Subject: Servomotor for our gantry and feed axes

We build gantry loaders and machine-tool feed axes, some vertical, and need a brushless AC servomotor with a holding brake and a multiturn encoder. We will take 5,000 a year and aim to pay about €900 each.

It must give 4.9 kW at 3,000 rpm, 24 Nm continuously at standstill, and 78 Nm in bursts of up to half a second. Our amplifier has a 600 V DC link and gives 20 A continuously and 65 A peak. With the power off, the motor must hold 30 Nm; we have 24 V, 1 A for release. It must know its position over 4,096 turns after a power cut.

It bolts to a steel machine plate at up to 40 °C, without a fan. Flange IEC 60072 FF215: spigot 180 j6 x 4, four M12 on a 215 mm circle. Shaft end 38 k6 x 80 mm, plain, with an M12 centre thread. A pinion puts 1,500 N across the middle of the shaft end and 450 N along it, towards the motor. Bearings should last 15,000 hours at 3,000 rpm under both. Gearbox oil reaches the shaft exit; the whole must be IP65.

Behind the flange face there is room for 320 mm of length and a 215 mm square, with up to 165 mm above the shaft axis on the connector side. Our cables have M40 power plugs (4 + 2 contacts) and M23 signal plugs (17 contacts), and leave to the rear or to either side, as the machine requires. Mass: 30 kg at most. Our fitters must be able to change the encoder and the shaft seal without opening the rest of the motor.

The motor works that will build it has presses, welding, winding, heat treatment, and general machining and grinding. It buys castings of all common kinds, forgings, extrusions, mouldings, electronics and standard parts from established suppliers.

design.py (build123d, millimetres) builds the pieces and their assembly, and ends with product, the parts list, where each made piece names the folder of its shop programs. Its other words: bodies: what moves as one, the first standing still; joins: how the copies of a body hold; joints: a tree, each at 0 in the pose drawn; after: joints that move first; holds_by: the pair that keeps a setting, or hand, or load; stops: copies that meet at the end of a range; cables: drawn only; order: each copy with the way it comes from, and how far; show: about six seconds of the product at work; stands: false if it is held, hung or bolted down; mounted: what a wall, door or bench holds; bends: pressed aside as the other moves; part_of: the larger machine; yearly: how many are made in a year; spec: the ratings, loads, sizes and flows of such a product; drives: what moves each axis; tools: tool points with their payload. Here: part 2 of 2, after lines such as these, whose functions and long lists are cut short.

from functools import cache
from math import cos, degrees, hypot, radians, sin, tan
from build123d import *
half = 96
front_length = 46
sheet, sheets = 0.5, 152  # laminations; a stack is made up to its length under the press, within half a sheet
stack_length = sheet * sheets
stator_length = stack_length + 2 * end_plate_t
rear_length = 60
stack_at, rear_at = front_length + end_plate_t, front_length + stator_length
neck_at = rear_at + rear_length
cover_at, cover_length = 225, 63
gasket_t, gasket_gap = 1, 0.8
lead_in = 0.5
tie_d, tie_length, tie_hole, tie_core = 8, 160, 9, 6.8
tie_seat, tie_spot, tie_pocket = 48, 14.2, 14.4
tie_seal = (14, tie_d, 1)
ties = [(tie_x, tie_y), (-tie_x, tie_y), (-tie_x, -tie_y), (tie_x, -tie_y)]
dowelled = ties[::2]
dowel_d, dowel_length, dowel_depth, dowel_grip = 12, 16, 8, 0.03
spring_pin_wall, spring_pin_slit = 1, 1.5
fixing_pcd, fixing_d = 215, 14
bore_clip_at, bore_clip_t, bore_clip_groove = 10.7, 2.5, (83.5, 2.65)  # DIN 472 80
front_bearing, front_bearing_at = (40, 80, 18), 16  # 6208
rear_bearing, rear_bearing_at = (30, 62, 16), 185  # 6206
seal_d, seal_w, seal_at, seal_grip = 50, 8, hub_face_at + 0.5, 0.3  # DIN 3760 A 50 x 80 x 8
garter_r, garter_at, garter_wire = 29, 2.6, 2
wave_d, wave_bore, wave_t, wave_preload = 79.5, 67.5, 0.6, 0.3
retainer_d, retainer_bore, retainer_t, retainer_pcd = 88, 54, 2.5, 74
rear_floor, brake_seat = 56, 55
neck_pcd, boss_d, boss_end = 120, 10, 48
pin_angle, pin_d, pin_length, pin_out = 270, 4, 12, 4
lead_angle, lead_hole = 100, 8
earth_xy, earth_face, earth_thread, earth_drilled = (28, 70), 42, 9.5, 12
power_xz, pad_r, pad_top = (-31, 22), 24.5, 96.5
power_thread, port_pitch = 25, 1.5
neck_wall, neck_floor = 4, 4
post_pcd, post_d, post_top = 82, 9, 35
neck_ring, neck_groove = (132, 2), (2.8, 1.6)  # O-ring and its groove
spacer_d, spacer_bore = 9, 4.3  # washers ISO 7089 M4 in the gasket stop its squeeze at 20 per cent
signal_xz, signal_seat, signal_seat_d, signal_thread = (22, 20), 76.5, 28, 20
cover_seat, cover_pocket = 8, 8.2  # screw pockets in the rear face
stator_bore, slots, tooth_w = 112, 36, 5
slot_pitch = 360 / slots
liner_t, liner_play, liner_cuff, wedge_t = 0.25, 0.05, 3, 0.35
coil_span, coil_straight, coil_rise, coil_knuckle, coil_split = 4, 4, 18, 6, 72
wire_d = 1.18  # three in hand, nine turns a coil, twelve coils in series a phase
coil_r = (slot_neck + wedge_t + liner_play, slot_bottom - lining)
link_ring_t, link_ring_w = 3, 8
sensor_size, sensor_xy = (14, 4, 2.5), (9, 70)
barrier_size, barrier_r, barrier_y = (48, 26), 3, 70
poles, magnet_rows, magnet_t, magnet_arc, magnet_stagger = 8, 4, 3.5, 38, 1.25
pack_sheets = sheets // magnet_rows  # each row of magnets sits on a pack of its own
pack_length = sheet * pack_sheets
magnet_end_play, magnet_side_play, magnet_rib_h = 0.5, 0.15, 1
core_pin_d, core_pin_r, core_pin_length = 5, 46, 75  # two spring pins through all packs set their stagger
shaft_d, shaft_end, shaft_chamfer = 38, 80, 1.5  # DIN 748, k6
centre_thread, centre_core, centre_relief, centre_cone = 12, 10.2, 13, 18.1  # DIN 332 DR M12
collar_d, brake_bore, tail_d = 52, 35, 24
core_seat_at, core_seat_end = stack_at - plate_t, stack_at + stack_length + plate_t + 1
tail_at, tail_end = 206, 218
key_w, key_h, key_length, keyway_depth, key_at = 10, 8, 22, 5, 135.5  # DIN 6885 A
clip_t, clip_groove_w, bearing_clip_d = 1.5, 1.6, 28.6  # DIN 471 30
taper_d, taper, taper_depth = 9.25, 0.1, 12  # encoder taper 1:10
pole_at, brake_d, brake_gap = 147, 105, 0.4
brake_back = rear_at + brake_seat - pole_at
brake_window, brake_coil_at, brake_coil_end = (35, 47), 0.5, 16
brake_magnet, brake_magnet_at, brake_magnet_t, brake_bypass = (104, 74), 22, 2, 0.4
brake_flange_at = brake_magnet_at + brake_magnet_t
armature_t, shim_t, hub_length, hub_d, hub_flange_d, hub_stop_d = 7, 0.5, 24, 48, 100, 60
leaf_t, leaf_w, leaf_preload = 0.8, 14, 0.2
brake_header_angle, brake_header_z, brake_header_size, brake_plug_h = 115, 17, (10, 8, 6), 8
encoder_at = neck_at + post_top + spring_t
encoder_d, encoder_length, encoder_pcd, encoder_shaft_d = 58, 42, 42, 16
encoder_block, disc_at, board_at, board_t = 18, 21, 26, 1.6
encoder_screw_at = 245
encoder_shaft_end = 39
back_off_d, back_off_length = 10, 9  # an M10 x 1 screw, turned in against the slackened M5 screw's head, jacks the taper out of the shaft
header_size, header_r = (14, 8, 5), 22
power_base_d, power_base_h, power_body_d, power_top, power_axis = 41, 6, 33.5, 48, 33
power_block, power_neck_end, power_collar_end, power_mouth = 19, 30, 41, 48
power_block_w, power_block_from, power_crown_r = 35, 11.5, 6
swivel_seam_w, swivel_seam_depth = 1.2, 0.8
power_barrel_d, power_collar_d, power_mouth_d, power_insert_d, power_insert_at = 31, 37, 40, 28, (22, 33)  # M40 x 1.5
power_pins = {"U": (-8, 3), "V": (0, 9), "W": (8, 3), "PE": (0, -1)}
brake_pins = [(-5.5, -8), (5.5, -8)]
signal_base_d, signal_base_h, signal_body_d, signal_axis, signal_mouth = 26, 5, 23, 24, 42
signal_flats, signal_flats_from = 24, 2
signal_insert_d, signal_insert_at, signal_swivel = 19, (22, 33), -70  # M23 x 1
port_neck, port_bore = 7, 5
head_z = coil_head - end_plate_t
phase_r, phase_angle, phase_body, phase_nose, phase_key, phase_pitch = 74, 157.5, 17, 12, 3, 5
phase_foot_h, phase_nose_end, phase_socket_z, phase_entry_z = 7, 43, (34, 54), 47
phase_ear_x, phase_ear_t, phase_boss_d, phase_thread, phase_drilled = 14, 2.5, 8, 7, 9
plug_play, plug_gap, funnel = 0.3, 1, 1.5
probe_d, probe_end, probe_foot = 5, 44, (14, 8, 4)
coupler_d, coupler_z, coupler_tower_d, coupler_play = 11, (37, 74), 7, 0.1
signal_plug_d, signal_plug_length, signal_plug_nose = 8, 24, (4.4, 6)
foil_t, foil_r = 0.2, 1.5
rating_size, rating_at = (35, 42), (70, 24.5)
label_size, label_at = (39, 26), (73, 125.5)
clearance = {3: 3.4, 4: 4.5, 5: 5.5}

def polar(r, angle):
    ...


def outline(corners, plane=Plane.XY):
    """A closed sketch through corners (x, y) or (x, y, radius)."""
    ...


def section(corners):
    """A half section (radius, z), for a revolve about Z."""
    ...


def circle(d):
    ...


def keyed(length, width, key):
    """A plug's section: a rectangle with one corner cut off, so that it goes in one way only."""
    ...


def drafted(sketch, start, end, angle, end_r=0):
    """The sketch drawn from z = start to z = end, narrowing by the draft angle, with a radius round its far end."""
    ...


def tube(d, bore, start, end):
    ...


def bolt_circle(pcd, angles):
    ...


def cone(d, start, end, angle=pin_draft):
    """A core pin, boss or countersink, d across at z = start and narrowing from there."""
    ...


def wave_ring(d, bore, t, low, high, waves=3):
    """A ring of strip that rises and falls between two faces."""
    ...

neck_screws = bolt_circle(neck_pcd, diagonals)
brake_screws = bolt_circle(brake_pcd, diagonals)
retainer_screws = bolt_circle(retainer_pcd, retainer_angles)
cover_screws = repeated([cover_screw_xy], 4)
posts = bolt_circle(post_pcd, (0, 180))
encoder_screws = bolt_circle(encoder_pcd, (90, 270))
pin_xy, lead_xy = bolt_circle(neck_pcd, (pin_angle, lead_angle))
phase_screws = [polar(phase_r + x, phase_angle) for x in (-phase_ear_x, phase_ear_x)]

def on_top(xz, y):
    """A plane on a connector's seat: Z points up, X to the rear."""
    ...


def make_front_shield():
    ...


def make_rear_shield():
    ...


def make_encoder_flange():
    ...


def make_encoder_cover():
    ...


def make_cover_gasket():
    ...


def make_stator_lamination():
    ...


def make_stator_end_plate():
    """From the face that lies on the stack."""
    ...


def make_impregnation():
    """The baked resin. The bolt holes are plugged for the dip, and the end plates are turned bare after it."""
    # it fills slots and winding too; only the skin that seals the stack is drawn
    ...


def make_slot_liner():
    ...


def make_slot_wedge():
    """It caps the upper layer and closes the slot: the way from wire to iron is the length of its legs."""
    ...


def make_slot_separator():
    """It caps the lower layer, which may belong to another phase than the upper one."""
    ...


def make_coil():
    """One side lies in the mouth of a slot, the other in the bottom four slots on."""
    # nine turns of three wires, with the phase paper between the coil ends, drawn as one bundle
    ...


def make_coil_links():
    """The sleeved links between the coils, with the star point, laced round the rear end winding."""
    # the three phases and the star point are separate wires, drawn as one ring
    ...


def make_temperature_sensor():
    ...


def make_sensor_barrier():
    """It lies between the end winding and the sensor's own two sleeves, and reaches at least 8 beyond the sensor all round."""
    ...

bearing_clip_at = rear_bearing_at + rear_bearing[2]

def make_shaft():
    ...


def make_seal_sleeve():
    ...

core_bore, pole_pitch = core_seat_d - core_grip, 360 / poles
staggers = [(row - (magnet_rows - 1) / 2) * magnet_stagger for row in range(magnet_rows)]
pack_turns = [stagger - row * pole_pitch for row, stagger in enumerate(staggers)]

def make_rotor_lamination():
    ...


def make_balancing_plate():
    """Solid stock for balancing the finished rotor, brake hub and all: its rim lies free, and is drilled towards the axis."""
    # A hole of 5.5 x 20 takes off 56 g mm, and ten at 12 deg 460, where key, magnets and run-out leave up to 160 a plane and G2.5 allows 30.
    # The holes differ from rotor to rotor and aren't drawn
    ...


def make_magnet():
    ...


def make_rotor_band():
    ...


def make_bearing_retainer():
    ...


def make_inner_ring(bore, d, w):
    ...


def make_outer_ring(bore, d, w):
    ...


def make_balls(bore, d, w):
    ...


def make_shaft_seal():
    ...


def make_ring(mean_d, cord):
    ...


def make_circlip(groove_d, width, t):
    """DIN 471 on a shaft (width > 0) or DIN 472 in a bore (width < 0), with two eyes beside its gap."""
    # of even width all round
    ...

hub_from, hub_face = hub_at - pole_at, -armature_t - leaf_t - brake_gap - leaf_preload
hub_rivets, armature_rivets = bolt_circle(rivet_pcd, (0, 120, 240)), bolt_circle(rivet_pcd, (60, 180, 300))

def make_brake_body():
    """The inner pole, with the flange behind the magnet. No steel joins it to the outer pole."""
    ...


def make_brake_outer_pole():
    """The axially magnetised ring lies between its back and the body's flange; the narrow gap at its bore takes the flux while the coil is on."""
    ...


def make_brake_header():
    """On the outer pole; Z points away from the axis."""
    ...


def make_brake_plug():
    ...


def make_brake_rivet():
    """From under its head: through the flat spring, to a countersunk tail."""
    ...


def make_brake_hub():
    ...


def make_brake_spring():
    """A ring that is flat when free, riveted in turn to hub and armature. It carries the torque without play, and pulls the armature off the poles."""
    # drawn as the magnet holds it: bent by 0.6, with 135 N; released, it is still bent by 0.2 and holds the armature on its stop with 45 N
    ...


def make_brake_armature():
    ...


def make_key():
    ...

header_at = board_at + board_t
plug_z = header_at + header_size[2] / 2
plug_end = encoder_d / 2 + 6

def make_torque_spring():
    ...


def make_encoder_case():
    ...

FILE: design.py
def make_encoder_shaft():
    gauge, r, seat = tail_end - encoder_at, encoder_shaft_d / 2, encoder_screw_at - encoder_at
    tip, end = gauge - taper_depth + 1, encoder_shaft_end
    with BuildPart() as shaft:
        revolve(section([(2.65, tip), (taper_d / 2 + taper * (tip - gauge) / 2, tip), (taper_d / 2, gauge), (taper_d / 2, -1.5), (r + 2, -1.5), (r + 2, -0.1),
                         (r, -0.1), (r, encoder_block + 0.1), (r + 2, encoder_block + 0.1), (r + 2, disc_at), (23, disc_at), (23, disc_at + 1), (r, disc_at + 1),
                         (r, end), (back_off_d / 2, end), (back_off_d / 2, end - back_off_length), (4.5, end - back_off_length), (4.5, seat), (2.65, seat)]), Axis.Z)
    return shaft.part


def make_encoder_board():
    with BuildPart() as board:
        add(tube(encoder_d - 3, encoder_shaft_d + 3, board_at, header_at))
        with Locations((0, 0, header_at)):
            with PolarLocations(18, 3, 180, 270):
                Box(9, 9, 1.5, align=(Align.CENTER, Align.CENTER, Align.MIN))
        # keyed 12-pin header
        with Locations((0, header_r, plug_z)):
            Box(*header_size)
        with Locations((0, header_r + 1, plug_z)):
            Box(header_size[0] - 2, header_size[1] - 2, header_size[2] - 1.6, mode=Mode.SUBTRACT)
    return board.part


def make_encoder_plug():
    mouth = header_r + header_size[1] / 2
    with BuildPart() as plug:
        with Locations((0, mouth, plug_z)):
            Box(header_size[0] - 2, header_size[1] - 2, header_size[2] - 1.6, align=(Align.CENTER, Align.MAX, Align.CENTER))
            Box(header_size[0] - 0.4, plug_end - mouth, header_size[2] - 0.4, align=(Align.CENTER, Align.MIN, Align.CENTER))
    return plug.part


# ================================================================ connectors: Z is up from the seat, the mouth points along X
power_ring, signal_ring = (30, 2), (20.5, 1.5)
signal_pins = bolt_circle(13.5, range(0, 360, 33))[:11] + bolt_circle(7, range(0, 360, 72)) + [(0, 0)]


def barrel(axis_z):
    return Plane((0, 0, axis_z), x_dir=(0, 1, 0), z_dir=(1, 0, 0))


def make_swivel_base(d, h, thread, body_d, ring):
    bore, spigot, groove = (thread - port_bore) / 2, body_d / 2 - 2.5, sum(ring) / 2
    with BuildPart() as base:
        revolve(section([(bore, -port_neck), (thread / 2 - 1, -port_neck), (thread / 2, 1 - port_neck), (thread / 2, 0), (d / 2, 0), (d / 2, h, 0.8),
                         (spigot, h), (spigot, h + 4), (bore, h + 4)]), Axis.Z)
        add(tube(2 * groove + 1.35 * ring[1], 2 * groove - 1.35 * ring[1], 0, 0.75 * ring[1]), mode=Mode.SUBTRACT)
    return base.part


def make_power_base():
    return make_swivel_base(power_base_d, power_base_h, power_thread, power_body_d, power_ring)


def make_signal_base():
    with BuildPart() as base:
        add(make_swivel_base(signal_base_d, signal_base_h, signal_thread, signal_body_d, signal_ring))
        # spanner flats
        with BuildSketch(Plane.XY.offset(signal_flats_from)):
            Circle(signal_base_d)
            Rectangle(2 * signal_base_d, signal_flats, mode=Mode.SUBTRACT)
        extrude(amount=signal_base_h - signal_flats_from, mode=Mode.SUBTRACT)
    return base.part


def make_power_elbow():
    r, side = power_body_d / 2, power_block_w / 2
    neck, collar, mouth = power_barrel_d / 2, power_collar_d / 2, power_mouth_d / 2
    with BuildPart() as sleeve:
        revolve(section([(0, power_block), (neck, power_block), (neck, power_neck_end), (collar, power_neck_end, 1), (collar, power_collar_end - 0.8),
                         (collar - 1, power_collar_end - 0.8), (collar - 1, power_collar_end), (mouth, power_collar_end + 1.2), (mouth, power_mouth - 1),
                         (mouth - 1, power_mouth), (0, power_mouth)]), Axis.Z)
    with BuildPart() as block:
        extrude(outline([(-side, power_block_from, 1.5), (side, power_block_from, 1.5), (side, power_top, power_crown_r), (-side, power_top, power_crown_r)],
                        Plane.YZ.offset(4)), amount=power_block - 4, dir=(1, 0, 0))
        fillet(block.edges().group_by(Axis.X)[-1], 1)
        fillet(block.edges().group_by(Axis.X)[0], 1.2)
    with BuildPart() as elbow:
        # upright body, squared off towards the barrel
        revolve(section([(0, power_base_h), (r, power_base_h), (r, power_top, power_crown_r), (0, power_top)]), Axis.Z)
        add(block.part)
        add(tube(power_base_d, power_body_d - 2 * swivel_seam_depth, power_base_h, power_base_h + swivel_seam_w), mode=Mode.SUBTRACT)
        add(tube(power_body_d - 5, 0, power_base_h, power_top - 4), mode=Mode.SUBTRACT)
        # barrel, collar and thread
        with Locations(barrel(power_axis)):
            add(sleeve.part)
            add(tube(power_insert_d - 3, 0, 0, power_insert_at[0]), mode=Mode.SUBTRACT)
            add(tube(power_insert_d, 0, power_insert_at[0], power_mouth), mode=Mode.SUBTRACT)
            add(tube(power_collar_d - 5, 0, power_insert_at[1], power_mouth), mode=Mode.SUBTRACT)
    return elbow.part


def make_signal_elbow():
    r, top = signal_body_d / 2, signal_axis + signal_body_d / 2 + 0.5
    with BuildPart() as sleeve:
        revolve(section([(0, 0), (r - 0.5, 0), (r - 0.5, 19), (r + 1, 19), (r + 1, 27), (r - 0.8, 27), (r - 0.8, 28.5), (r, 29), (r, signal_mouth - 0.6),
                         (r - 0.6, signal_mouth), (0, signal_mouth)]), Axis.Z)
    with BuildPart() as elbow:
        revolve(section([(0, signal_base_h), (r, signal_base_h), (r, top, 5), (0, top)]), Axis.Z)
        with Locations(barrel(signal_axis)):
            add(sleeve.part)
            add(tube(signal_insert_d - 2, 0, 0, signal_insert_at[0]), mode=Mode.SUBTRACT)
            add(tube(signal_insert_d, 0, signal_insert_at[0], signal_mouth), mode=Mode.SUBTRACT)
        add(tube(signal_body_d - 5, 0, signal_base_h, top - 3), mode=Mode.SUBTRACT)
    return elbow.part


def make_insert(d, span, *contacts):
    """The insulator in a barrel, with a keyway on its rim; contacts: (places, diameter)."""
    with BuildPart() as insert:
        with BuildSketch(Plane.XY.offset(span[0])):
            Circle(d / 2)
            for places, pin in contacts:
                with Locations(*places):
                    Circle(pin / 2, mode=Mode.SUBTRACT)
        extrude(amount=span[1] - span[0])
        with Locations((0, d / 2, span[1])):
            Box(2, 2, 6, mode=Mode.SUBTRACT)
    return insert.part


def make_contact(d, start, end):
    with BuildPart() as contact:
        revolve(section([(0, start), (d / 2, start), (d / 2, end, 0.4 * d), (0, end)]), Axis.Z)
    return contact.part


# ================================================================ inner plugs; their crimp contacts aren't drawn
def make_phase_plug():
    with BuildPart() as plug:
        with BuildSketch(Plane.XY.offset(head_z)):
            RectangleRounded(phase_body, phase_body, 1.5)
        extrude(amount=phase_foot_h)
        extrude(Pos(0, 0, head_z) * keyed(phase_nose, phase_nose, phase_key), amount=phase_nose_end - head_z, dir=(0, 0, 1))
        chamfer(plug.edges().group_by(Axis.Z)[-1], lead_in)
    return plug.part


def make_phase_socket():
    """Its contacts float by 1 in the housing."""
    (mouth, end), room = phase_socket_z, phase_nose + plug_play
    with BuildPart() as socket:
        with BuildSketch(Plane.XY.offset(mouth)):
            RectangleRounded(phase_body, phase_body, 1.5)
        extrude(amount=end - mouth)
        with BuildSketch(Plane.XY.offset(boss_end)):
            SlotCenterToCenter(2 * phase_ear_x, phase_boss_d)
            with GridLocations(2 * phase_ear_x, 0, 2, 1):
                Circle(clearance[3] / 2, mode=Mode.SUBTRACT)
        extrude(amount=-phase_ear_t)
        extrude(Pos(0, 0, mouth) * keyed(room, room, phase_key), amount=phase_nose_end + plug_gap - mouth, dir=(0, 0, 1), mode=Mode.SUBTRACT)
        chamfer(socket.faces().sort_by(Axis.Z)[0].inner_wires()[0].edges(), funnel)
    return socket.part


def round_key(d, start, end):
    """A round nose with a lead-in at each end, and one flat as its key."""
    with BuildPart() as nose:
        with Locations((0, 0, start)):
            add(make_dowel(d, end - start))
        split(bisect_by=Plane.YZ.offset(0.35 * d), keep=Keep.BOTTOM)
    return nose.part


def make_sensor_plug():
    (length, w, h), foot = probe_foot, head_z + wedge_t
    with BuildPart() as plug:
        with BuildSketch(Plane.XY.offset(foot)):
            with Locations((length / 2 - probe_d / 2 - 0.5, 0)):
                RectangleRounded(length, w, 1.5)
        extrude(amount=h)
        add(round_key(probe_d, foot + 1, probe_end))
    return plug.part


def make_sensor_coupler():
    """It takes the sensor's circuit through the rear wall, and stands up through the encoder flange."""
    (mouth, end), r, seat, tower = coupler_z, coupler_d / 2, (lead_hole - coupler_play) / 2, coupler_tower_d / 2
    nose_d, nose_length = signal_plug_nose
    with BuildPart() as coupler:
        revolve(section([(0, mouth), (r, mouth), (r, rear_floor), (seat, rear_floor), (seat, rear_length - 1), (tower, rear_length), (tower, end - lead_in),
                         (tower - lead_in, end), (0, end)]), Axis.Z)
        add(round_key(probe_d + plug_play, mouth - 1, probe_end + plug_gap), mode=Mode.SUBTRACT)
        add(cone(probe_d + plug_play + 2 * funnel, mouth, mouth + 2 * funnel, 45), mode=Mode.SUBTRACT)
        add(round_key(nose_d, end - nose_length - plug_gap, end + 1), mode=Mode.SUBTRACT)
    return coupler.part


def make_sensor_lead_plug():
    end, (nose_d, nose_length) = coupler_z[1], signal_plug_nose
    with BuildPart() as plug:
        add(drafted(circle(signal_plug_d), end, end + signal_plug_length, 1, 1.5))
        add(round_key(nose_d, end - nose_length, end + 1))
    return plug.part


# ================================================================ small parts
lug_t, lug_reach, lock_t = 0.8, 14, 0.5


def make_earth_lug():
    with BuildPart() as lug:
        with BuildSketch():
            Circle(5)
            Rectangle(4.4, lug_reach - 4, align=(Align.CENTER, Align.MIN))
            Circle(2.65, mode=Mode.SUBTRACT)
        extrude(amount=-lug_t)
        with BuildSketch(Plane.XZ.offset(-lug_reach)):
            with Locations((0, -2.3)):
                Circle(2.3)
        extrude(amount=5)
    return lug.part


def make_foil(size):
    with BuildPart() as foil:
        with BuildSketch():
            RectangleRounded(*size, foil_r)
        extrude(amount=foil_t)
    return foil.part


def make_rating_plate():
    return make_foil(rating_size)


def make_type_label():
    return make_foil(label_size)


def make_dowel(d, length, bore=0):
    c = min(0.1 * d, lead_in)
    with BuildPart() as dowel:
        revolve(section([(bore / 2, 0), (d / 2 - c, 0), (d / 2, c), (d / 2, length - c), (d / 2 - c, length), (bore / 2, length)]), Axis.Z)
    return dowel.part


def make_spring_pin(d, length):
    with BuildPart() as pin:
        add(make_dowel(d + dowel_grip, length, d - 2 * spring_pin_wall))
        Box(d, spring_pin_slit, length, align=(Align.MIN, Align.CENTER, Align.MIN), mode=Mode.SUBTRACT)
    return pin.part


def make_cap_screw(d, length):
    """ISO 4762."""
    head, key = {3: (5.5, 2.5), 4: (7, 3), 5: (8.5, 4), 8: (13, 6)}[d]
    tip = min(0.12 * d, 0.6)
    with BuildPart() as screw:
        revolve(section([(0, -length), (d / 2 - tip, -length), (d / 2, tip - length), (d / 2, 0), (head / 2, 0), (head / 2, 0.9 * d),
                         (0.45 * head, d), (0, d)]), Axis.Z)
        with BuildSketch(Plane.XY.offset(d)):
            RegularPolygon(key / 2, 6, major_radius=False)
        extrude(amount=-0.55 * d, mode=Mode.SUBTRACT)
    return screw.part


# ================================================================ places in the product: x along the shaft, the floor at z = 0
def at(x, xy=(0, 0), turn=0):
    return Location(Plane((x, xy[0], half + xy[1]), x_dir=(0, 1, 0), z_dir=(1, 0, 0))) * Rot(0, 0, turn)


flipped = Rot(0, 180, 0)
power_port = Pos(rear_at + power_xz[1], power_xz[0], half + pad_top)
signal_port = Pos(neck_at + signal_xz[1], signal_xz[0], half + signal_seat) * Rot(0, 0, signal_swivel)
power_barrel_at = power_port * Location(barrel(power_axis))
signal_barrel_at = signal_port * Location(barrel(signal_axis))
head_end = rear_at + head_z
links_at = head_end - coil_knuckle - 3
slot_angles = [k * slot_pitch for k in range(slots)]
magnet_places = [at(stack_at + row * pack_length + magnet_end_play / 2, turn=pole * pole_pitch - magnet_arc / 2 + stagger)
                 for row, stagger in enumerate(staggers) for pole in range(poles)]
stator_middle = front_length + stator_length / 2
phase_place, sensor_port = at(rear_at, polar(phase_r, phase_angle), phase_angle), at(rear_at, lead_xy, lead_angle)
sensor_place = at(head_end + wedge_t, sensor_xy)
brake_header_at = at(pole_at + brake_header_z, polar(brake_d / 2, brake_header_angle), brake_header_angle) * Rot(0, 90, 0)
wave_at = bore_clip_at + bore_clip_t
earth_seat = at(rear_at + earth_face, earth_xy, 90)

if __name__ == "__main__":
    stator_lamination, rotor_lamination, magnet = make_stator_lamination(), make_rotor_lamination(), make_magnet()
    liner, wedge, coil, plate = make_slot_liner(), make_slot_wedge(), make_coil(), make_balancing_plate()
    separator, end_plate, rivet = make_slot_separator(), make_stator_end_plate(), make_brake_rivet()
    sealing_ring, spacer = tube(*tie_seal[:2], 0, tie_seal[2]), tube(spacer_d, spacer_bore, 0, gasket_gap)
    tie_bolt, dowel_sleeve, core_pin = make_cap_screw(tie_d, tie_length), make_spring_pin(dowel_d, dowel_length), make_spring_pin(core_pin_d, core_pin_length)
    m5x12, m4x16, m4x10, m3x8, m3x6 = (make_cap_screw(*size) for size in ((5, 12), (4, 16), (4, 10), (3, 8), (3, 6)))
    power_contact = make_contact(3.6, power_insert_at[0] - 4, power_mouth - 4)
    brake_contact = make_contact(2, power_insert_at[0] - 4, power_mouth - 4)
    signal_contact = make_contact(1, signal_insert_at[0] - 2, signal_mouth - 1)
    assembly = Compound(children=[
        at(0) * make_front_shield(),  # Front shield-1
        at(rear_at) * make_rear_shield(),  # Rear shield-1
        at(neck_at) * make_encoder_flange(),  # Encoder flange-1
        at(cover_at) * make_encoder_cover(),  # Encoder cover-1
        at(cover_at - (gasket_gap + gasket_t) / 2) * make_cover_gasket(),  # Cover gasket-1
        *[at(cover_at - gasket_gap, xy) * spacer for xy in cover_screws],  # Gasket spacer
        # every other quarter of the stack is turned round, so that the strip's wedge cancels
        *[at(stack_at + k * sheet, turn=180 * (k // pack_sheets % 2)) * stator_lamination for k in range(sheets)],  # Stator lamination
        *[place * end_plate for place in (at(stack_at) * flipped, at(stack_at + stack_length))],  # Stator end plate
        at(front_length) * make_impregnation(),  # Impregnation-1
        *[at(stack_at - liner_cuff, turn=a) * liner for a in slot_angles],  # Slot liner
        *[at(stack_at - liner_cuff, turn=a) * wedge for a in slot_angles],  # Slot wedge
        *[at(stack_at - liner_cuff, turn=a) * separator for a in slot_angles],  # Slot separator
        *[at(stator_middle, turn=a) * coil for a in slot_angles],  # Coil
        at(links_at) * make_coil_links(),  # Coil links-1
        at(head_end, (0, barrier_y)) * make_sensor_barrier(),  # Sensor barrier-1
        sensor_place * make_temperature_sensor(),  # Temperature sensor-1
        sensor_port * make_sensor_plug(),  # Sensor plug-1
        sensor_port * make_sensor_coupler(),  # Sensor coupler-1
        sensor_port * make_sensor_lead_plug(),  # Sensor lead plug-1
        phase_place * make_phase_plug(),  # Phase plug-1
        phase_place * make_phase_socket(),  # Phase socket-1
        *[at(rear_at + boss_end - phase_ear_t, xy) * flipped * m3x8 for xy in phase_screws],  # Socket screw
        *[at(x - dowel_depth, xy) * dowel_sleeve for x in (front_length, rear_at) for xy in dowelled],  # Dowel sleeve
        *[at(rear_at + tie_seat, xy) * sealing_ring for xy in ties],  # Sealing ring
        *[at(rear_at + tie_seat + tie_seal[2], xy) * tie_bolt for xy in ties],  # Tie bolt
        at(0) * make_shaft(),  # Shaft-1
        *[at(stack_at + k * sheet, turn=pack_turns[k // pack_sheets]) * rotor_lamination for k in range(sheets)],  # Rotor lamination
        *[at(stator_middle - core_pin_length / 2, polar(core_pin_r, a), a) * core_pin for a in (0, 180)],  # Core pin
        *[at(x) * plate for x in (core_seat_at, stack_at + stack_length)],  # Balancing plate
        *[place * magnet for place in magnet_places],  # Magnet
        at(stack_at) * make_rotor_band(),  # Rotor band-1
        at(0) * make_seal_sleeve(),  # Seal sleeve-1
        at(seal_at) * make_shaft_seal(),  # Shaft seal-1
        at(seal_at + garter_at) * make_ring(2 * garter_r, garter_wire),  # Garter spring-1
        at(bore_clip_at) * make_circlip(bore_clip_groove[0], -7, bore_clip_t),  # Bore circlip-1
        at(0) * wave_ring(wave_d, wave_bore, wave_t, wave_at, front_bearing_at + wave_preload),  # Wave spring-1
        at(front_bearing_at) * make_outer_ring(*front_bearing),  # Front bearing outer ring-1
        at(front_bearing_at) * make_inner_ring(*front_bearing),  # Front bearing inner ring-1
        at(front_bearing_at) * make_balls(*front_bearing),  # Front bearing balls-1
        at(rear_bearing_at) * make_outer_ring(*rear_bearing),  # Rear bearing outer ring-1
        at(rear_bearing_at) * make_inner_ring(*rear_bearing),  # Rear bearing inner ring-1
        at(rear_bearing_at) * make_balls(*rear_bearing),  # Rear bearing balls-1
        at(bearing_clip_at) * make_circlip(bearing_clip_d, 3.5, clip_t),  # Bearing circlip-1
        at(bearing_clip_at) * make_bearing_retainer(),  # Bearing retainer-1
        *[at(bearing_clip_at + retainer_t, xy) * m4x10 for xy in retainer_screws],  # Retainer screw
        at(core_seat_end) * tube(45, brake_bore + 0.1, 0, shim_t),  # Brake shim-1
        at(0) * Location(on_top((0, key_at + key_length / 2), brake_bore / 2 - keyway_depth)) * make_key(),  # Key-1
        at(pole_at) * make_brake_hub(),  # Brake hub-1
        at(pole_at) * make_brake_spring(),  # Brake spring-1
        at(pole_at) * make_brake_armature(),  # Brake armature-1
        *[at(pole_at + hub_face + leaf_t, xy) * rivet for xy in hub_rivets],  # Brake rivet
        *[at(pole_at - armature_t - leaf_t, xy) * flipped * rivet for xy in armature_rivets],  # Brake rivet
        at(pole_at) * make_brake_body(),  # Brake body-1
        at(pole_at) * make_brake_outer_pole(),  # Brake outer pole-1
        at(pole_at) * tube(2 * brake_window[1], 2 * brake_window[0], brake_coil_at, brake_coil_end),  # Brake coil-1
        at(pole_at) * tube(*brake_magnet, brake_magnet_at, brake_flange_at),  # Brake magnet-1
        brake_header_at * make_brake_header(),  # Brake header-1
        brake_header_at * Pos(0, 0, brake_header_size[2]) * make_brake_plug(),  # Brake plug-1
        *[at(neck_at, xy) * m5x12 for xy in brake_screws],  # Brake screw
        earth_seat * make_earth_lug(),  # Earth lug-1
        earth_seat * Pos(0, 0, -lug_t - lock_t) * tube(10, 5.3, 0, lock_t),  # Earth washer-1
        earth_seat * Pos(0, 0, -lug_t - lock_t) * flipped * make_cap_screw(5, 8),  # Earth screw-1
        at(neck_at + pin_out - pin_length, pin_xy) * make_dowel(pin_d, pin_length),  # Flange dowel-1
        at(neck_at + neck_groove[1] / 2) * make_ring(sum(neck_ring), neck_ring[1]),  # Flange O-ring-1
        *[at(neck_at + neck_floor, xy) * m5x12 for xy in neck_screws],  # Flange screw
        at(neck_at + post_top) * make_torque_spring(),  # Torque spring-1
        *[at(neck_at + post_top, xy) * flipped * m3x6 for xy in encoder_screws],  # Spring screw
        *[at(encoder_at, xy) * m3x6 for xy in posts],  # Spring screw
        at(encoder_at) * make_encoder_case(),  # Encoder case-1
        at(encoder_at) * make_encoder_board(),  # Encoder board-1
        at(encoder_at) * make_encoder_shaft(),  # Encoder shaft-1
        at(encoder_at) * make_encoder_plug(),  # Encoder plug-1
        at(encoder_screw_at) * make_cap_screw(5, 50),  # Encoder screw-1
        *[at(cover_at + cover_seat, xy) * m4x16 for xy in cover_screws],  # Cover screw
        power_port * make_power_base(),  # Power base-1
        power_port * Pos(0, 0, 0.375 * power_ring[1]) * make_ring(sum(power_ring), power_ring[1]),  # Power O-ring-1
        power_port * make_power_elbow(),  # Power elbow-1
        power_barrel_at * make_insert(power_insert_d, power_insert_at, (power_pins.values(), 3.6), (brake_pins, 2)),  # Power insert-1
        *[power_barrel_at * Pos(*xy) * power_contact for xy in power_pins.values()],  # Power contact
        *[power_barrel_at * Pos(*xy) * brake_contact for xy in brake_pins],  # Brake contact
        signal_port * make_signal_base(),  # Signal base-1
        signal_port * Pos(0, 0, 0.375 * signal_ring[1]) * make_ring(sum(signal_ring), signal_ring[1]),  # Signal O-ring-1
        signal_port * make_signal_elbow(),  # Signal elbow-1
        signal_barrel_at * make_insert(signal_insert_d, signal_insert_at, (signal_pins, 1)),  # Signal insert-1
        *[signal_barrel_at * Pos(*xy) * signal_contact for xy in signal_pins],  # Signal contact
        Pos(*rating_at, 2 * half) * make_rating_plate(),  # Rating plate-1
        Pos(label_at[0], -half, label_at[1]) * Rot(90, 0, 0) * make_type_label(),  # Type label-1
    ])


def made(folder, material, finish, **more):
    return {"folder": folder, "material": material, "finish": finish, **more}


def bought(name, finish, material, grams=None, **more):
    return {"bought": name, "finish": finish, "material": material, **({"grams": grams} if grams else {}), **more}


def thread(d, pitch, xy, start, end, male=False):
    return {"male": male, "d": d, "pitch": pitch, "from": [*xy, start], "to": [*xy, end]}


def copies(name, count):
    return [f"{name}-{k + 1}" for k in range(count)]


def put(names, way=None, travel=None, **more):
    return {"put": [names] if isinstance(names, str) else names, **({"from": way, "travel": travel} if way else {}), **more}


def lead(d, colour, body, *points):
    """From a terminal on that body, through points on the frame."""
    return {"d": d, "finish": colour + " plastic", "through": [["frame" if k else body, list(place), list(way)] for k, (place, way) in enumerate(points)]}


def point(place, *xyz):
    return tuple(round(v, 2) for v in (place * Pos(*xyz)).position)


def heading(place, *xyz):
    return tuple(round(v, 3) for v in ((place * Pos(*xyz)).position - place.position).normalized())


def via(place, xyz, way):
    return point(place, *xyz), heading(place, *way)


REAR, FRONT, UP, DOWN, NEAR = (1, 0, 0), (-1, 0, 0), (0, 0, 1), (0, 0, -1), (0, -1, 0)
BEARING_GREASE = "high-temperature polyurea ester grease to 180 C"
FRONT_BEARING = "deep-groove ball bearing 6208-2Z C3, 40 x 80 x 18, dynamic rating 32.5 kN, with " + BEARING_GREASE
REAR_BEARING = "deep-groove ball bearing 6206-2Z C3, 30 x 62 x 16, dynamic rating 20.3 kN, with " + BEARING_GREASE
SEAL = "radial shaft seal DIN 3760 A 50 x 80 x 8 FKM"
BRAKE_ROTOR = "armature set of permanent-magnet holding brake 36 Nm, hub bore 35"
BRAKE_STATOR = "magnet of permanent-magnet holding brake 36 Nm, 24 V 0.9 A"
ENCODER = "optical multiturn encoder, 58 across, taper shaft 9.25 1:10 with M10 back-off thread, 2048 periods, 4096 turns, 5 V 0.2 A"
POWER_SOCKET = "angled swivel power socket M40, 4 + 2 contacts, 630 V 70 A, IP67"
SIGNAL_SOCKET = "angled swivel signal socket M23, 17 contacts, IP67"
PHASE_CONNECTOR = "keyed 3-pole drawer connector with crimp contacts, 630 V 32 A, 150 C"
SENSOR_CONNECTOR = "keyed 2-pole round connector, 4 kV to its outside, 150 C"

stack, core = copies("Stator lamination", sheets), copies("Rotor lamination", sheets)
liners, separators, wedges, coils = (copies(name, slots) for name in ("Slot liner", "Slot separator", "Slot wedge", "Coil"))
magnets = copies("Magnet", poles * magnet_rows)
front_bearing_set, rear_bearing_set = ([f"{end} bearing {part}-1" for part in ("outer ring", "inner ring", "balls")] for end in ("Front", "Rear"))
end_plates, rivets, core_pins = copies("Stator end plate", 2), copies("Brake rivet", 6), copies("Core pin", 2)
welded = [end_plates[0], *stack, end_plates[1]]
packs = [core[row * pack_sheets:(row + 1) * pack_sheets] for row in range(magnet_rows)]
brake_rotor = ["Brake hub-1", "Brake spring-1", "Brake armature-1", *rivets]
brake_stator = ["Brake body-1", "Brake outer pole-1", "Brake coil-1", "Brake magnet-1", "Brake header-1"]
encoder = ["Encoder case-1", "Encoder board-1", "Encoder shaft-1"]
power_socket = ["Power base-1", "Power elbow-1", "Power insert-1", *copies("Power contact", 4), *copies("Brake contact", 2)]
signal_socket = ["Signal base-1", "Signal elbow-1", "Signal insert-1", *copies("Signal contact", len(signal_pins))]
locked = [(["Encoder screw-1"], "Shaft-1"), (copies("Brake screw", 4), "Brake body-1"), (copies("Spring screw", 2), "Encoder case-1"),
          (copies("Tie bolt", 4), "Front shield-1"),
          ([*copies("Retainer screw", 3), *copies("Flange screw", 4), *copies("Socket screw", 2), "Power base-1"], "Rear shield-1"),
          ([*copies("Spring screw", 4)[2:], *copies("Cover screw", 4), "Signal base-1"], "Encoder flange-1")]


def from_power_pin(xy, dx, dy):
    """From a contact, round the elbow and down through the neck of the power socket, where it turns to the rear."""
    pin = point(power_barrel_at, *xy, power_insert_at[0] - 4)
    down = point(power_port, dx, dy, 0)
    return [(pin, FRONT), ((down[0], down[1], pin[2] - (pin[0] - down[0])), DOWN), (point(power_port, dx, dy, 2 - port_neck), DOWN)]


def socket_lead(name, colour, dy, pole):
    """One phase, from the power socket to the phase socket, behind the end winding."""
    x = pole * phase_pitch
    return lead(2.8, colour, "power elbow", *from_power_pin(power_pins[name], 0.5, dy),
                via(at(rear_at), (power_xz[0] + dy - 5, 80.5, 31 - pole), (-0.5, -0.45, 0.75)),
                via(at(rear_at, turn=135), (phase_r + 5 + 0.8 * x, 0, phase_entry_z - 4), (-0.3, 1, 0.35)),
                via(phase_place, (x, -phase_body / 2, phase_entry_z), (0, 1, 0)))


def winding_lead(colour, pole):
    """One phase, from the coil links to the phase plug."""
    start = at(links_at, turn=phase_angle + 32 - 8 * pole)
    return lead(2.8, colour, "frame", via(start, (coil_r[1] + link_ring_t / 2, 0, link_ring_w), (0, -0.7, 0.7)),
                via(phase_place, (pole * phase_pitch, phase_body / 2, head_z + phase_foot_h / 2), (0, -1, 0)))


def brake_lead(xy, colour, dx, dy, side):
    return lead(1.6, colour, "power elbow", *from_power_pin(xy, dx, dy),
                via(brake_header_at, (0, side, brake_header_size[2] + brake_plug_h), (0, 0, -1)))


phases = [("U", "black", -6, 1), ("V", "brown", 0, 0), ("W", "grey", 6, -1)]
signal_back = (*polar(-1, signal_swivel), 0)
signal_x, signal_y, signal_z = point(signal_port, 0, 0, 0)
lead_plug_end = coupler_z[1] + signal_plug_length

product = {
    "name": "Brushless AC servomotor, frame 100, with brake and multiturn encoder",
    "yearly": 5000,
    "pieces": {
        "Front shield": made("front_shield", "aluminium A380", "aluminium"),
        "Rear shield": made("rear_shield", "aluminium A380", "aluminium"),
        "Encoder flange": made("encoder_flange", "aluminium A380", "aluminium"),
        "Encoder cover": made("encoder_cover", "aluminium A380", "aluminium"),
        "Cover gasket": made("cover_gasket", "rubber NBR", "black rubber"),
        "Stator lamination": made("stator_lamination", "electrical steel M400-50A", "steel"),
        "Rotor lamination": made("rotor_lamination", "electrical steel M400-50A", "steel"),
        "Stator end plate": made("stator_end_plate", "mild steel S235", "steel"),
        "Sensor barrier": made("sensor_barrier", "PET", "#efe6c8 plastic", flexible=True),
        "Slot liner": made("slot_liner", "PET", "#efe6c8 plastic", flexible=True),
        "Slot separator": made("slot_separator", "PET", "#efe6c8 plastic", flexible=True),
        "Slot wedge": made("slot_wedge", "PET", "#efe6c8 plastic", flexible=True),
        "Shaft": made("shaft", "steel C45", "steel"),
        "Balancing plate": made("balancing_plate", "aluminium 5052-H32", "aluminium"),
        "Seal sleeve": made("seal_sleeve", "bearing steel 100Cr6", "steel"),
        "Bearing retainer": made("bearing_retainer", "structural steel S355", "zinc steel"),
        "Torque spring": made("torque_spring", "stainless spring steel 301", "stainless steel"),
        "Rating plate": made("rating_plate", "PET", "#8f8c94 plastic"),
        "Type label": made("type_label", "PET", "#c4b183 plastic"),
        # wire, resin and tape are bought; the maker winds, laces, dips and bands with them
        "Coil": bought(f"enamelled copper winding wire {wire_d} mm, grade 2, class H", "copper", "copper", 80),
        "Coil links": bought(f"enamelled copper winding wire {wire_d} mm in glass sleeving, with lacing cord", "#d9c9a0 plastic", "copper", 65),
        "Impregnation": bought("polyester-imide impregnating resin, class F, dipped and baked", "#937c55 plastic", "resin", 15),
        "Temperature sensor": bought("temperature sensor KTY84-130 with reinforced insulation to EN 61800-5-1: two polyimide and aramid sleeves, class H, 4 kV",
                                     "black plastic", "polyimide", 1),
        "Magnet": bought("NdFeB arc magnet N38SH, R54.5 x R51 x 38 deg x 18.5", "nickel", "NdFeB", 17),
        "Rotor band": bought("resin-impregnated glass banding tape 0.25 x 20", "#cfc98e plastic", "glass fibre", 25),
        "Core pin": bought("slotted spring pin ISO 8752 5 x 75", "blackened steel", "spring steel"),
        **{f"Front bearing {part}": bought(FRONT_BEARING, "steel", "bearing steel 100Cr6", g) for part, g in (("outer ring", 185), ("inner ring", 105), ("balls", 80))},
        **{f"Rear bearing {part}": bought(REAR_BEARING, "steel", "bearing steel 100Cr6", g) for part, g in (("outer ring", 100), ("inner ring", 58), ("balls", 42))},
        "Shaft seal": bought(SEAL, "#5a2c2c rubber", "rubber FKM", 34),
        "Garter spring": bought(SEAL, "stainless steel", "stainless steel 304", 2),
        # drawn at its working height, a little into the bearing that it presses
        "Wave spring": bought("wave spring 79.5 x 67.5 x 0.6 for an 80 bore, 3 waves, free height 6, 90 N at 2.8, at most 120 N at 2.5", "blackened steel", "spring steel", flexible=True),
        "Bore circlip": bought("circlip DIN 472 80 x 2.5", "blackened steel", "spring steel", flexible=True),
        "Bearing circlip": bought("circlip DIN 471 30 x 1.5", "blackened steel", "spring steel", flexible=True),
        "Brake shim": bought("shim ring DIN 988 35 x 45 x 0.5, chosen from 0.2 to 1", "steel", "steel DC01"),
        "Key": bought("parallel key DIN 6885 A 10 x 8 x 22", "steel", "steel C45"),
        "Brake hub": bought(BRAKE_ROTOR, "blackened steel", "steel C45", 400),

        "Brake spring": bought(BRAKE_ROTOR, "steel", "spring steel", 22, flexible=True),
        "Brake rivet": bought(BRAKE_ROTOR, "steel", "cold-heading steel C10C", 1.3),
        "Brake armature": bought(BRAKE_ROTOR, "steel", "mild steel S235", 370),
        "Brake body": bought(BRAKE_STATOR, "zinc steel", "mild steel S235", 870, threads=[thread(5, 0.8, xy, brake_back, brake_flange_at) for xy in brake_screws]),
        "Brake outer pole": bought(BRAKE_STATOR, "zinc steel", "mild steel S235", 440),
        "Brake coil": bought(BRAKE_STATOR, "copper", "copper", 255),
        "Brake magnet": bought(BRAKE_STATOR, "dark grey plastic", "NdFeB", 63),
        "Brake header": bought(BRAKE_STATOR, "black plastic", "PA6-GF30 V0", 1),
        "Brake plug": bought("keyed 2-pin crimp plug, 4 mm pitch, 5 A", "black plastic", "PA6-GF30 V0", 1),
        "Encoder case": bought(ENCODER, "aluminium", "aluminium 6061-T6", 165, threads=[thread(3, 0.5, xy, 0, 7) for xy in encoder_screws]),
        "Encoder shaft": bought(ENCODER, "stainless steel", "stainless steel 304", 65,
                                threads=[thread(back_off_d, 1, (0, 0), encoder_shaft_end, encoder_shaft_end - back_off_length)]),
        "Encoder board": bought(ENCODER, "#1f6b3a plastic", "FR4", 20),
        "Encoder plug": bought("keyed 12-pin crimp plug, 2 mm pitch", "black plastic", "PA6-GF30", 2),
        "Power base": bought(POWER_SOCKET, "#9b8f6c paint", "zinc", 55, threads=[thread(power_thread, port_pitch, (0, 0), 0, -port_neck, True)]),
        "Power elbow": bought(POWER_SOCKET, "nickel", "zinc", 175),
        "Power insert": bought(POWER_SOCKET, "black plastic", "PA6-GF30 V0", 11),
        "Power contact": bought(POWER_SOCKET, "gold", "brass C360", 2.4),
        "Brake contact": bought(POWER_SOCKET, "gold", "brass C360", 0.8),
        "Signal base": bought(SIGNAL_SOCKET, "nickel", "zinc", 18, threads=[thread(signal_thread, port_pitch, (0, 0), 0, -port_neck, True)]),
        "Signal elbow": bought(SIGNAL_SOCKET, "#38353c paint", "zinc", 60),
        "Signal insert": bought(SIGNAL_SOCKET, "black plastic", "PA6-GF30 V0", 4),
        "Signal contact": bought(SIGNAL_SOCKET, "gold", "brass C360", 0.15),
        "Power O-ring": {"bought": "ORING %gx%g" % power_ring, "material": "rubber FKM"},
        "Signal O-ring": {"bought": "ORING %gx%g" % signal_ring, "material": "rubber FKM"},
        "Flange O-ring": {"bought": "ORING %gx%g" % neck_ring, "material": "rubber FKM"},
        "Phase plug": bought("plug of " + PHASE_CONNECTOR, "black plastic", "PPS-GF40", 9),
        "Phase socket": bought("floating socket of " + PHASE_CONNECTOR, "black plastic", "PPS-GF40", 12),
        "Sensor plug": bought("angled plug of " + SENSOR_CONNECTOR, "black plastic", "PPS-GF40", 2),
        "Sensor coupler": bought("wall feed-through with floating contacts of " + SENSOR_CONNECTOR, "black plastic", "PPS-GF40", 4),
        "Sensor lead plug": bought("straight plug of " + SENSOR_CONNECTOR, "black plastic", "PPS-GF40", 2),
        "Earth lug": bought("crimp ring terminal DIN 46234 5-2.5", "tin", "copper", 1.5),
        "Earth washer": {"bought": "DIN137 M5"},
        "Gasket spacer": {"bought": "ISO7089 M4"},
        # its lip is drawn as one with the steel ring
        "Sealing ring": bought("self-centring bonded seal M8: steel ring 14 x 10.4 x 1 with an FKM lip", "zinc steel", "steel DC01"),
        "Dowel sleeve": bought("slotted spring pin ISO 13337 12 x 16, bright", "steel", "spring steel"),
        "Flange dowel": {"bought": f"ISO2338 {pin_d}x{pin_length}"},
        "Tie bolt": {"bought": f"ISO4762 M{tie_d}x{tie_length}"},
        "Brake screw": {"bought": "ISO4762 M5x12"},
        "Flange screw": {"bought": "ISO4762 M5x12"},
        "Earth screw": {"bought": "ISO4762 M5x8"},
        "Encoder screw": {"bought": "ISO4762 M5x50"},
        "Retainer screw": {"bought": "ISO4762 M4x10"},
        "Cover screw": {"bought": "ISO4762 M4x16"},
        "Socket screw": {"bought": "ISO4762 M3x8"},
        "Spring screw": {"bought": "ISO4762 M3x6"},
    },
    "bodies": {
        "frame": [],
        # the balls and their cage run at two fifths of the shaft's speed; they are one piece that turns with it
        "rotor": ["Shaft-1", *core, *core_pins, *magnets, *copies("Balancing plate", 2), "Rotor band-1", "Seal sleeve-1", *front_bearing_set[1:], *rear_bearing_set[1:],
                  "Bearing circlip-1", "Brake shim-1", "Key-1", *brake_rotor[:2], *rivets[:3], "Encoder shaft-1", "Encoder screw-1"],
        "armature": ["Brake armature-1", *rivets[3:]],
        "power elbow": power_socket[1:],
        "signal elbow": signal_socket[1:],
    },
    "joins": [
        # four laser seams, laid in the grooves while the stack is pressed, join every sheet and both end plates into one earthed body
        *[[a, b, "weld"] for a, b in zip(welded, welded[1:])],
        ["Front shield-1", end_plates[0], "glue"], ["Rear shield-1", end_plates[1], "glue"],
        # the resin bonds all that lies in the slots, and to every lamination; one join is listed for each piece
        *[[name, stack[0], "glue"] for name in (*liners, "Impregnation-1")],
        *[[coil, strips[k - coil_span // 2], "glue"] for strips in (separators, wedges) for k, coil in enumerate(coils)],
        *[[coil, liners[(k + coil_span // 2) % slots], "glue"] for k, coil in enumerate(coils)],
        # the links are brazed to every coil's ends, and laced all round; one tie is listed
        ["Coil links-1", coils[0], "tie"],
        # sensor and plugs are laced onto the end winding in a jig, and the resin sets them; their contacts are capped for the dip
        ["Sensor barrier-1", coils[slots // 4], "glue"], ["Temperature sensor-1", "Sensor barrier-1", "glue"], ["Sensor plug-1", "Sensor barrier-1", "glue"],
        ["Phase plug-1", coils[round(phase_angle / slot_pitch)], "glue"],
        # the die glues the rotor's sheets into packs
        *[[a, b, "glue"] for pack in packs for a, b in zip(pack, pack[1:])],
        *[[pin, pack[pack_sheets // 2], "press"] for pin in core_pins for pack in packs],
        # the core's seat is knurled, and drawn plain
        *[[name, "Shaft-1", "press"] for name in (*core, *copies("Balancing plate", 2), "Seal sleeve-1", front_bearing_set[1], rear_bearing_set[1], "Key-1", "Brake hub-1")],
        # each magnet is glued to all sheets of its pack, and the band to all magnets; one join is listed for each
        *[[name, packs[k // poles][pack_sheets // 2], "glue"] for k, name in enumerate(magnets)],
        ["Rotor band-1", magnets[0], "glue"],
        ["Bearing circlip-1", "Shaft-1", "snap"], ["Bore circlip-1", "Front shield-1", "snap"],
        ["Shaft seal-1", "Front shield-1", "press"],
        *[[f"Dowel sleeve-{k + 1}", name, "press"] for k in range(4) for name in (("Front shield-1", "Rear shield-1")[k // 2], end_plates[k // 2])],
        ["Flange dowel-1", "Rear shield-1", "press"],
        # the coupler is bonded in, with its shoulder on the floor
        ["Sensor coupler-1", "Rear shield-1", "glue"],
        # medium-strength thread lock, which a key undoes; the earth screw has its washer
        *[[name, into, "glue"] for names, into in locked for name in names],
        # each plug is held by a small latch that isn't drawn
        ["Encoder plug-1", "Encoder board-1", "press"], ["Brake plug-1", "Brake header-1", "press"], ["Sensor lead plug-1", "Sensor coupler-1", "press"],
        ["Rating plate-1", "Impregnation-1", "glue"], ["Type label-1", "Impregnation-1", "glue"],
    ],
    "joints": [
        {"name": "shaft", "type": "hinge", "on": "frame", "moves": "rotor", "at": [0, 0, half], "axis": REAR, "after": {"brake": brake_gap}},
        {"name": "brake", "type": "slide", "on": "rotor", "moves": "armature", "at": [pole_at, 0, half], "axis": FRONT, "range": [0, brake_gap]},
        # the sockets are turned by hand against their own friction; the signal socket goes to the rear before both plugs are put on.
        {"name": "power socket", "type": "hinge", "on": "frame", "moves": "power elbow", "at": point(power_port, 0, 0, 0), "axis": UP,
         "range": [-90, 180], "holds_by": ["Power elbow-1", "Power base-1"]},
        {"name": "signal socket", "type": "hinge", "on": "frame", "moves": "signal elbow", "at": point(signal_port, 0, 0, 0), "axis": UP,
         "range": [-90 - signal_swivel, 90 - signal_swivel], "holds_by": ["Signal elbow-1", "Signal base-1"]},
    ],
    "stops": [{"joint": "brake", "at": 0, "between": ["Brake armature-1", "Brake body-1"]},
              {"joint": "brake", "at": brake_gap, "between": ["Brake armature-1", "Brake hub-1"]}],
    # the flat spring's crests are riveted to the armature and move with it: releasing unbends the spring from 0.6 to 0.2
    "bends": [["Brake spring-1", "Brake armature-1"]],
    # 15.5 Nm at 3000 rpm and 27 Nm at standstill, from all 36 coils and 32 magnets; one of each is named
    "drives": [{"joint": "shaft", "by": ["Coil-1", "Magnet-1"], "rated": 15.5, "peak": 78, "speed": 18000, "brake": True},
               # The brake's magnet has 5 mWb. It pulls with 700 N across the open gap, and with 2900 N (2.6 mWb) once that is shut, which holds 36 Nm.
               # The coil's 640 ampere-turns drive the flux through the bypass gap instead, and the flat spring pulls the armature off.
               # The coil stands on the frame and acts across the shaft's joint, with no gearing between the two
               {"joint": "brake", "by": ["Brake coil-1", "Brake armature-1"], "rated": 2900, "peak": 2900, "speed": 7, "with": "shaft"}],
    # a motor has no payload: this is the 1500 N that a pulley or pinion may put across the shaft end
    "tools": [{"on": "Shaft-1", "at": [-shaft_end / 2, 0, half], "payload_kg": 150}],
    # Supply, all from the amplifier in its cabinet, which also holds the fuses, the overload model and the stop circuit (slow down, drop the brake,
    # cut the torque):
    #   3 phases from the 600 V link, 17.5 A at standstill, 55 A peak: power socket U, V, W -> 2.5 mm2 leads -> phase socket -> phase plug
    #     -> coil links -> 3 x 12 coils in star
    #   earth: power socket PE -> 2.5 mm2 lead -> earth lug on the rear shield -> two spring sleeves and the bare register -> rear end plate
    #     -> four weld seams -> every lamination -> front end plate -> two spring sleeves -> front shield; the tie bolts join the shields too
    #   24 V 0.9 A from the brake output: power socket + and - -> two 0.5 mm2 leads -> brake plug -> brake coil
    #   5 V 0.2 A, sine, cosine, clock and data: signal socket -> screened 12-core harness -> encoder plug
    #   2 mA from the temperature input: signal socket -> twin lead -> lead plug -> coupler -> sensor plug -> double-sleeved lead -> KTY84
    # No lead crosses a housing joint. The harness and the twin lead each start at one contact
    "cables": [
        *[socket_lead(*phase) for phase in phases],
        *[winding_lead(colour, pole) for _, colour, _, pole in phases],
        lead(2.8, "#7fae2e", "power elbow", *from_power_pin(power_pins["PE"], 6.5, 3.5),
             ((head_end + 10, power_xz[0] + 17, half + 77), (0.4, 1, -0.45)), (point(earth_seat, 0, lug_reach, -2.3), (0, 1, 0))),
        brake_lead(brake_pins[0], "red", 6, -4, 2), brake_lead(brake_pins[1], "blue", 7.5, -1, -2),
        lead(4.5, "#2f7d46", "signal elbow", (point(signal_barrel_at, 0, 0, signal_insert_at[0] - 2), signal_back),
             ((signal_x + 2, signal_y, signal_z + signal_axis - 19), DOWN), ((signal_x + 2, signal_y, signal_z - port_neck), DOWN),
             ((signal_x + 17, signal_y - 7.5, half + 52), (2, -1, 0)), ((encoder_at + plug_z - 15, 7.5, half + 52), (2, -1, 0)),
             (point(at(encoder_at), 0, plug_end, plug_z), DOWN)),
        lead(2, "white", "signal elbow", (point(signal_barrel_at, 0, 6, signal_insert_at[0] - 2), signal_back),
             ((signal_x - 3.5, signal_y, signal_z + signal_axis - 14), DOWN), ((signal_x - 3.5, signal_y, signal_z - port_neck - 2), DOWN),
             via(at(neck_at), (15, 58.5, 25), (-0.4, -0.1, 1)), via(at(neck_at), (9, 60, 43), (-0.1, 0, 1)), via(at(neck_at), (-0.5, 59.5, 52), (-1, 0, 0)),
             via(sensor_port, (0, 0, lead_plug_end), (0, 0, -1))),
        lead(2, "white", "frame", via(sensor_port, (8, -probe_foot[1] / 2, head_z + wedge_t + 1.5), (0, -1, 0)),
             via(sensor_place, (-sensor_size[0] / 2, 0, sensor_size[2] / 2), (1, 0, 0))),
    ],
    "order": [
        {"group": "stator", "steps": [
            put(welded[0]),
            *[put(name, REAR, 2) for name in welded[1:]],
            put(liners, REAR, 85),
            # separators and wedges are drawn in together with the layer that they cap
            put(separators, REAR, 90),
            put(wedges, REAR, 90),
            *[put(name, in_place="wound") for name in coils],
            put("Coil links-1", in_place="tied"),
            put("Sensor barrier-1", REAR, 10),
            put(["Temperature sensor-1", "Sensor plug-1", "Phase plug-1"], REAR, 10),
            # the stator is dipped and baked, and then its end plates are turned
            put("Impregnation-1", in_place="poured")]},
        put("@stator"),
        {"group": "front end", "steps": [
            put("Front shield-1"),
            put(copies("Dowel sleeve", 2), REAR, 20),
            put("Bore circlip-1", REAR, 40),
            put("Wave spring-1", REAR, 40)]},
        put("@front end", FRONT, 45),
        {"group": "rotor", "steps": [
            put("Balancing plate-1"),
            *[put(name, REAR, 2) for name in core],
            put(core_pins, REAR, 80),
            put("Balancing plate-2", REAR, 10),
            put("Shaft-1", FRONT, tail_end - core_seat_at + 5),
            *[put(name, (0, *polar(1, k % poles * pole_pitch + staggers[k // poles])), 10) for k, name in enumerate(magnets)],
            put("Rotor band-1", in_place="wound"),
            put(front_bearing_set, FRONT, 120),
            put("Seal sleeve-1", FRONT, 100),
            put("Brake shim-1", REAR, 95),
            put("Key-1", UP, 10),
            # the hub is warmed and pushed home on its shim; then the rotor is balanced
            put(brake_rotor, REAR, 95)]},
        # The rear shield is wired while it lies open. Its socket is screwed in with loose leads, by the elbow against its swivel stop;
        # then their contacts are latched into the phase socket and the brake plug.
        {"group": "rear end", "steps": [
            put("Rear shield-1"),
            put(copies("Dowel sleeve", 4)[2:], FRONT, 20),
            put("Flange dowel-1", REAR, 20),
            put("Power O-ring-1", UP, 10),
            put(power_socket, UP, 20, lead=port_pitch, at=point(power_port, 0, 0, 0)),
            put("Sensor coupler-1", FRONT, 80),
            put("Phase socket-1", FRONT, 60),
            put(copies("Socket screw", 2), FRONT, 60),
            put(brake_stator, FRONT, 65),
            put(copies("Brake screw", 4), REAR, 30),
            put("Brake plug-1", heading(brake_header_at, 0, 0, 1), 10),
            put("Earth lug-1", FRONT, 50),
            put("Earth washer-1", FRONT, 50),
            put("Earth screw-1", FRONT, 55),
            put("@rotor", FRONT, 100),
            put(rear_bearing_set, REAR, 40),
            put("Bearing circlip-1", REAR, 25),
            put("Bearing retainer-1", REAR, 25),
            # the brake gap now lies open, 21 inside the shield's mouth: the coil is switched on, and a cranked feeler checks it all round
            put(copies("Retainer screw", 3), REAR, 25)]},
        # on a guide, since the magnets pull hard; the phase plug and the sensor plug mate in the last 9
        put("@rear end", REAR, 245),
        *[{"group": f"tie {k + 1}", "steps": [put(f"Tie bolt-{k + 1}"), put(f"Sealing ring-{k + 1}", FRONT, tie_length + 5)]} for k in range(len(ties))],
        *[put(f"@tie {k + 1}", REAR, 175) for k in range(len(ties))],
        put(["Shaft seal-1", "Garter spring-1"], FRONT, 95),
        # the signal socket is screwed into the loose flange, where its barrel swings free
        {"group": "encoder flange", "steps": [
            put("Encoder flange-1"),
            put("Flange O-ring-1", FRONT, 10),
            put("Signal O-ring-1", UP, 10),
            put(signal_socket, UP, 20, lead=port_pitch, at=point(signal_port, 0, 0, 0))]},
        put("@encoder flange", REAR, 40),
        put(copies("Flange screw", 4), REAR, 50),
        put("Sensor lead plug-1", REAR, 35),
        {"group": "encoder", "steps": [put(encoder), put("Torque spring-1", FRONT, 25), put(copies("Spring screw", 2), FRONT, 25)]},
        put("@encoder", REAR, 25),
        put("Encoder screw-1", REAR, 75),
        put(copies("Spring screw", 4)[2:], REAR, 55),
        put("Encoder plug-1", UP, 15),
        {"group": "gasket", "steps": [put("Cover gasket-1"), put(copies("Gasket spacer", 4), REAR, 5)]},
        put("@gasket", REAR, 50),
        put("Encoder cover-1", REAR, 50),
        put(copies("Cover screw", 4), REAR, 75),
        put("Rating plate-1", UP, 10),
        put("Type label-1", NEAR, 10),
    ],
    "show": [{"move": {"brake": brake_gap}, "seconds": 0.5}, {"move": {"shaft": 720}, "seconds": 2.5}, {"move": {"shaft": 360}, "seconds": 1.25},
             {"move": {"shaft": 0}, "seconds": 1.25}, {"move": {"brake": 0}, "seconds": 0.5}],
    "stands": False, "mounted": ["Front shield-1"], "part_of": "axis of a robot or machine tool",
    "spec": {
        "grams": 24000, "size": [shaft_end + cover_at + cover_length, 2 * half, None],
        "mates": [["Front shield-1", f"PCD {fixing_pcd}"], ["Shaft-1", f"M{centre_thread}"]],
        # the amplifier's link voltage, and the power at the shaft
        "volts": 600, "watts": 4900, "ip": 65,
        "loads": [{"on": "Shaft-1", "newtons": 1500, "way": DOWN, "at": [-shaft_end / 2, 0, half]},
                  {"on": "Shaft-1", "newtons": 450, "way": REAR, "at": [-shaft_end, 0, half]},
                  {"joint": "shaft", "newton_metres": 78}],
    },
}
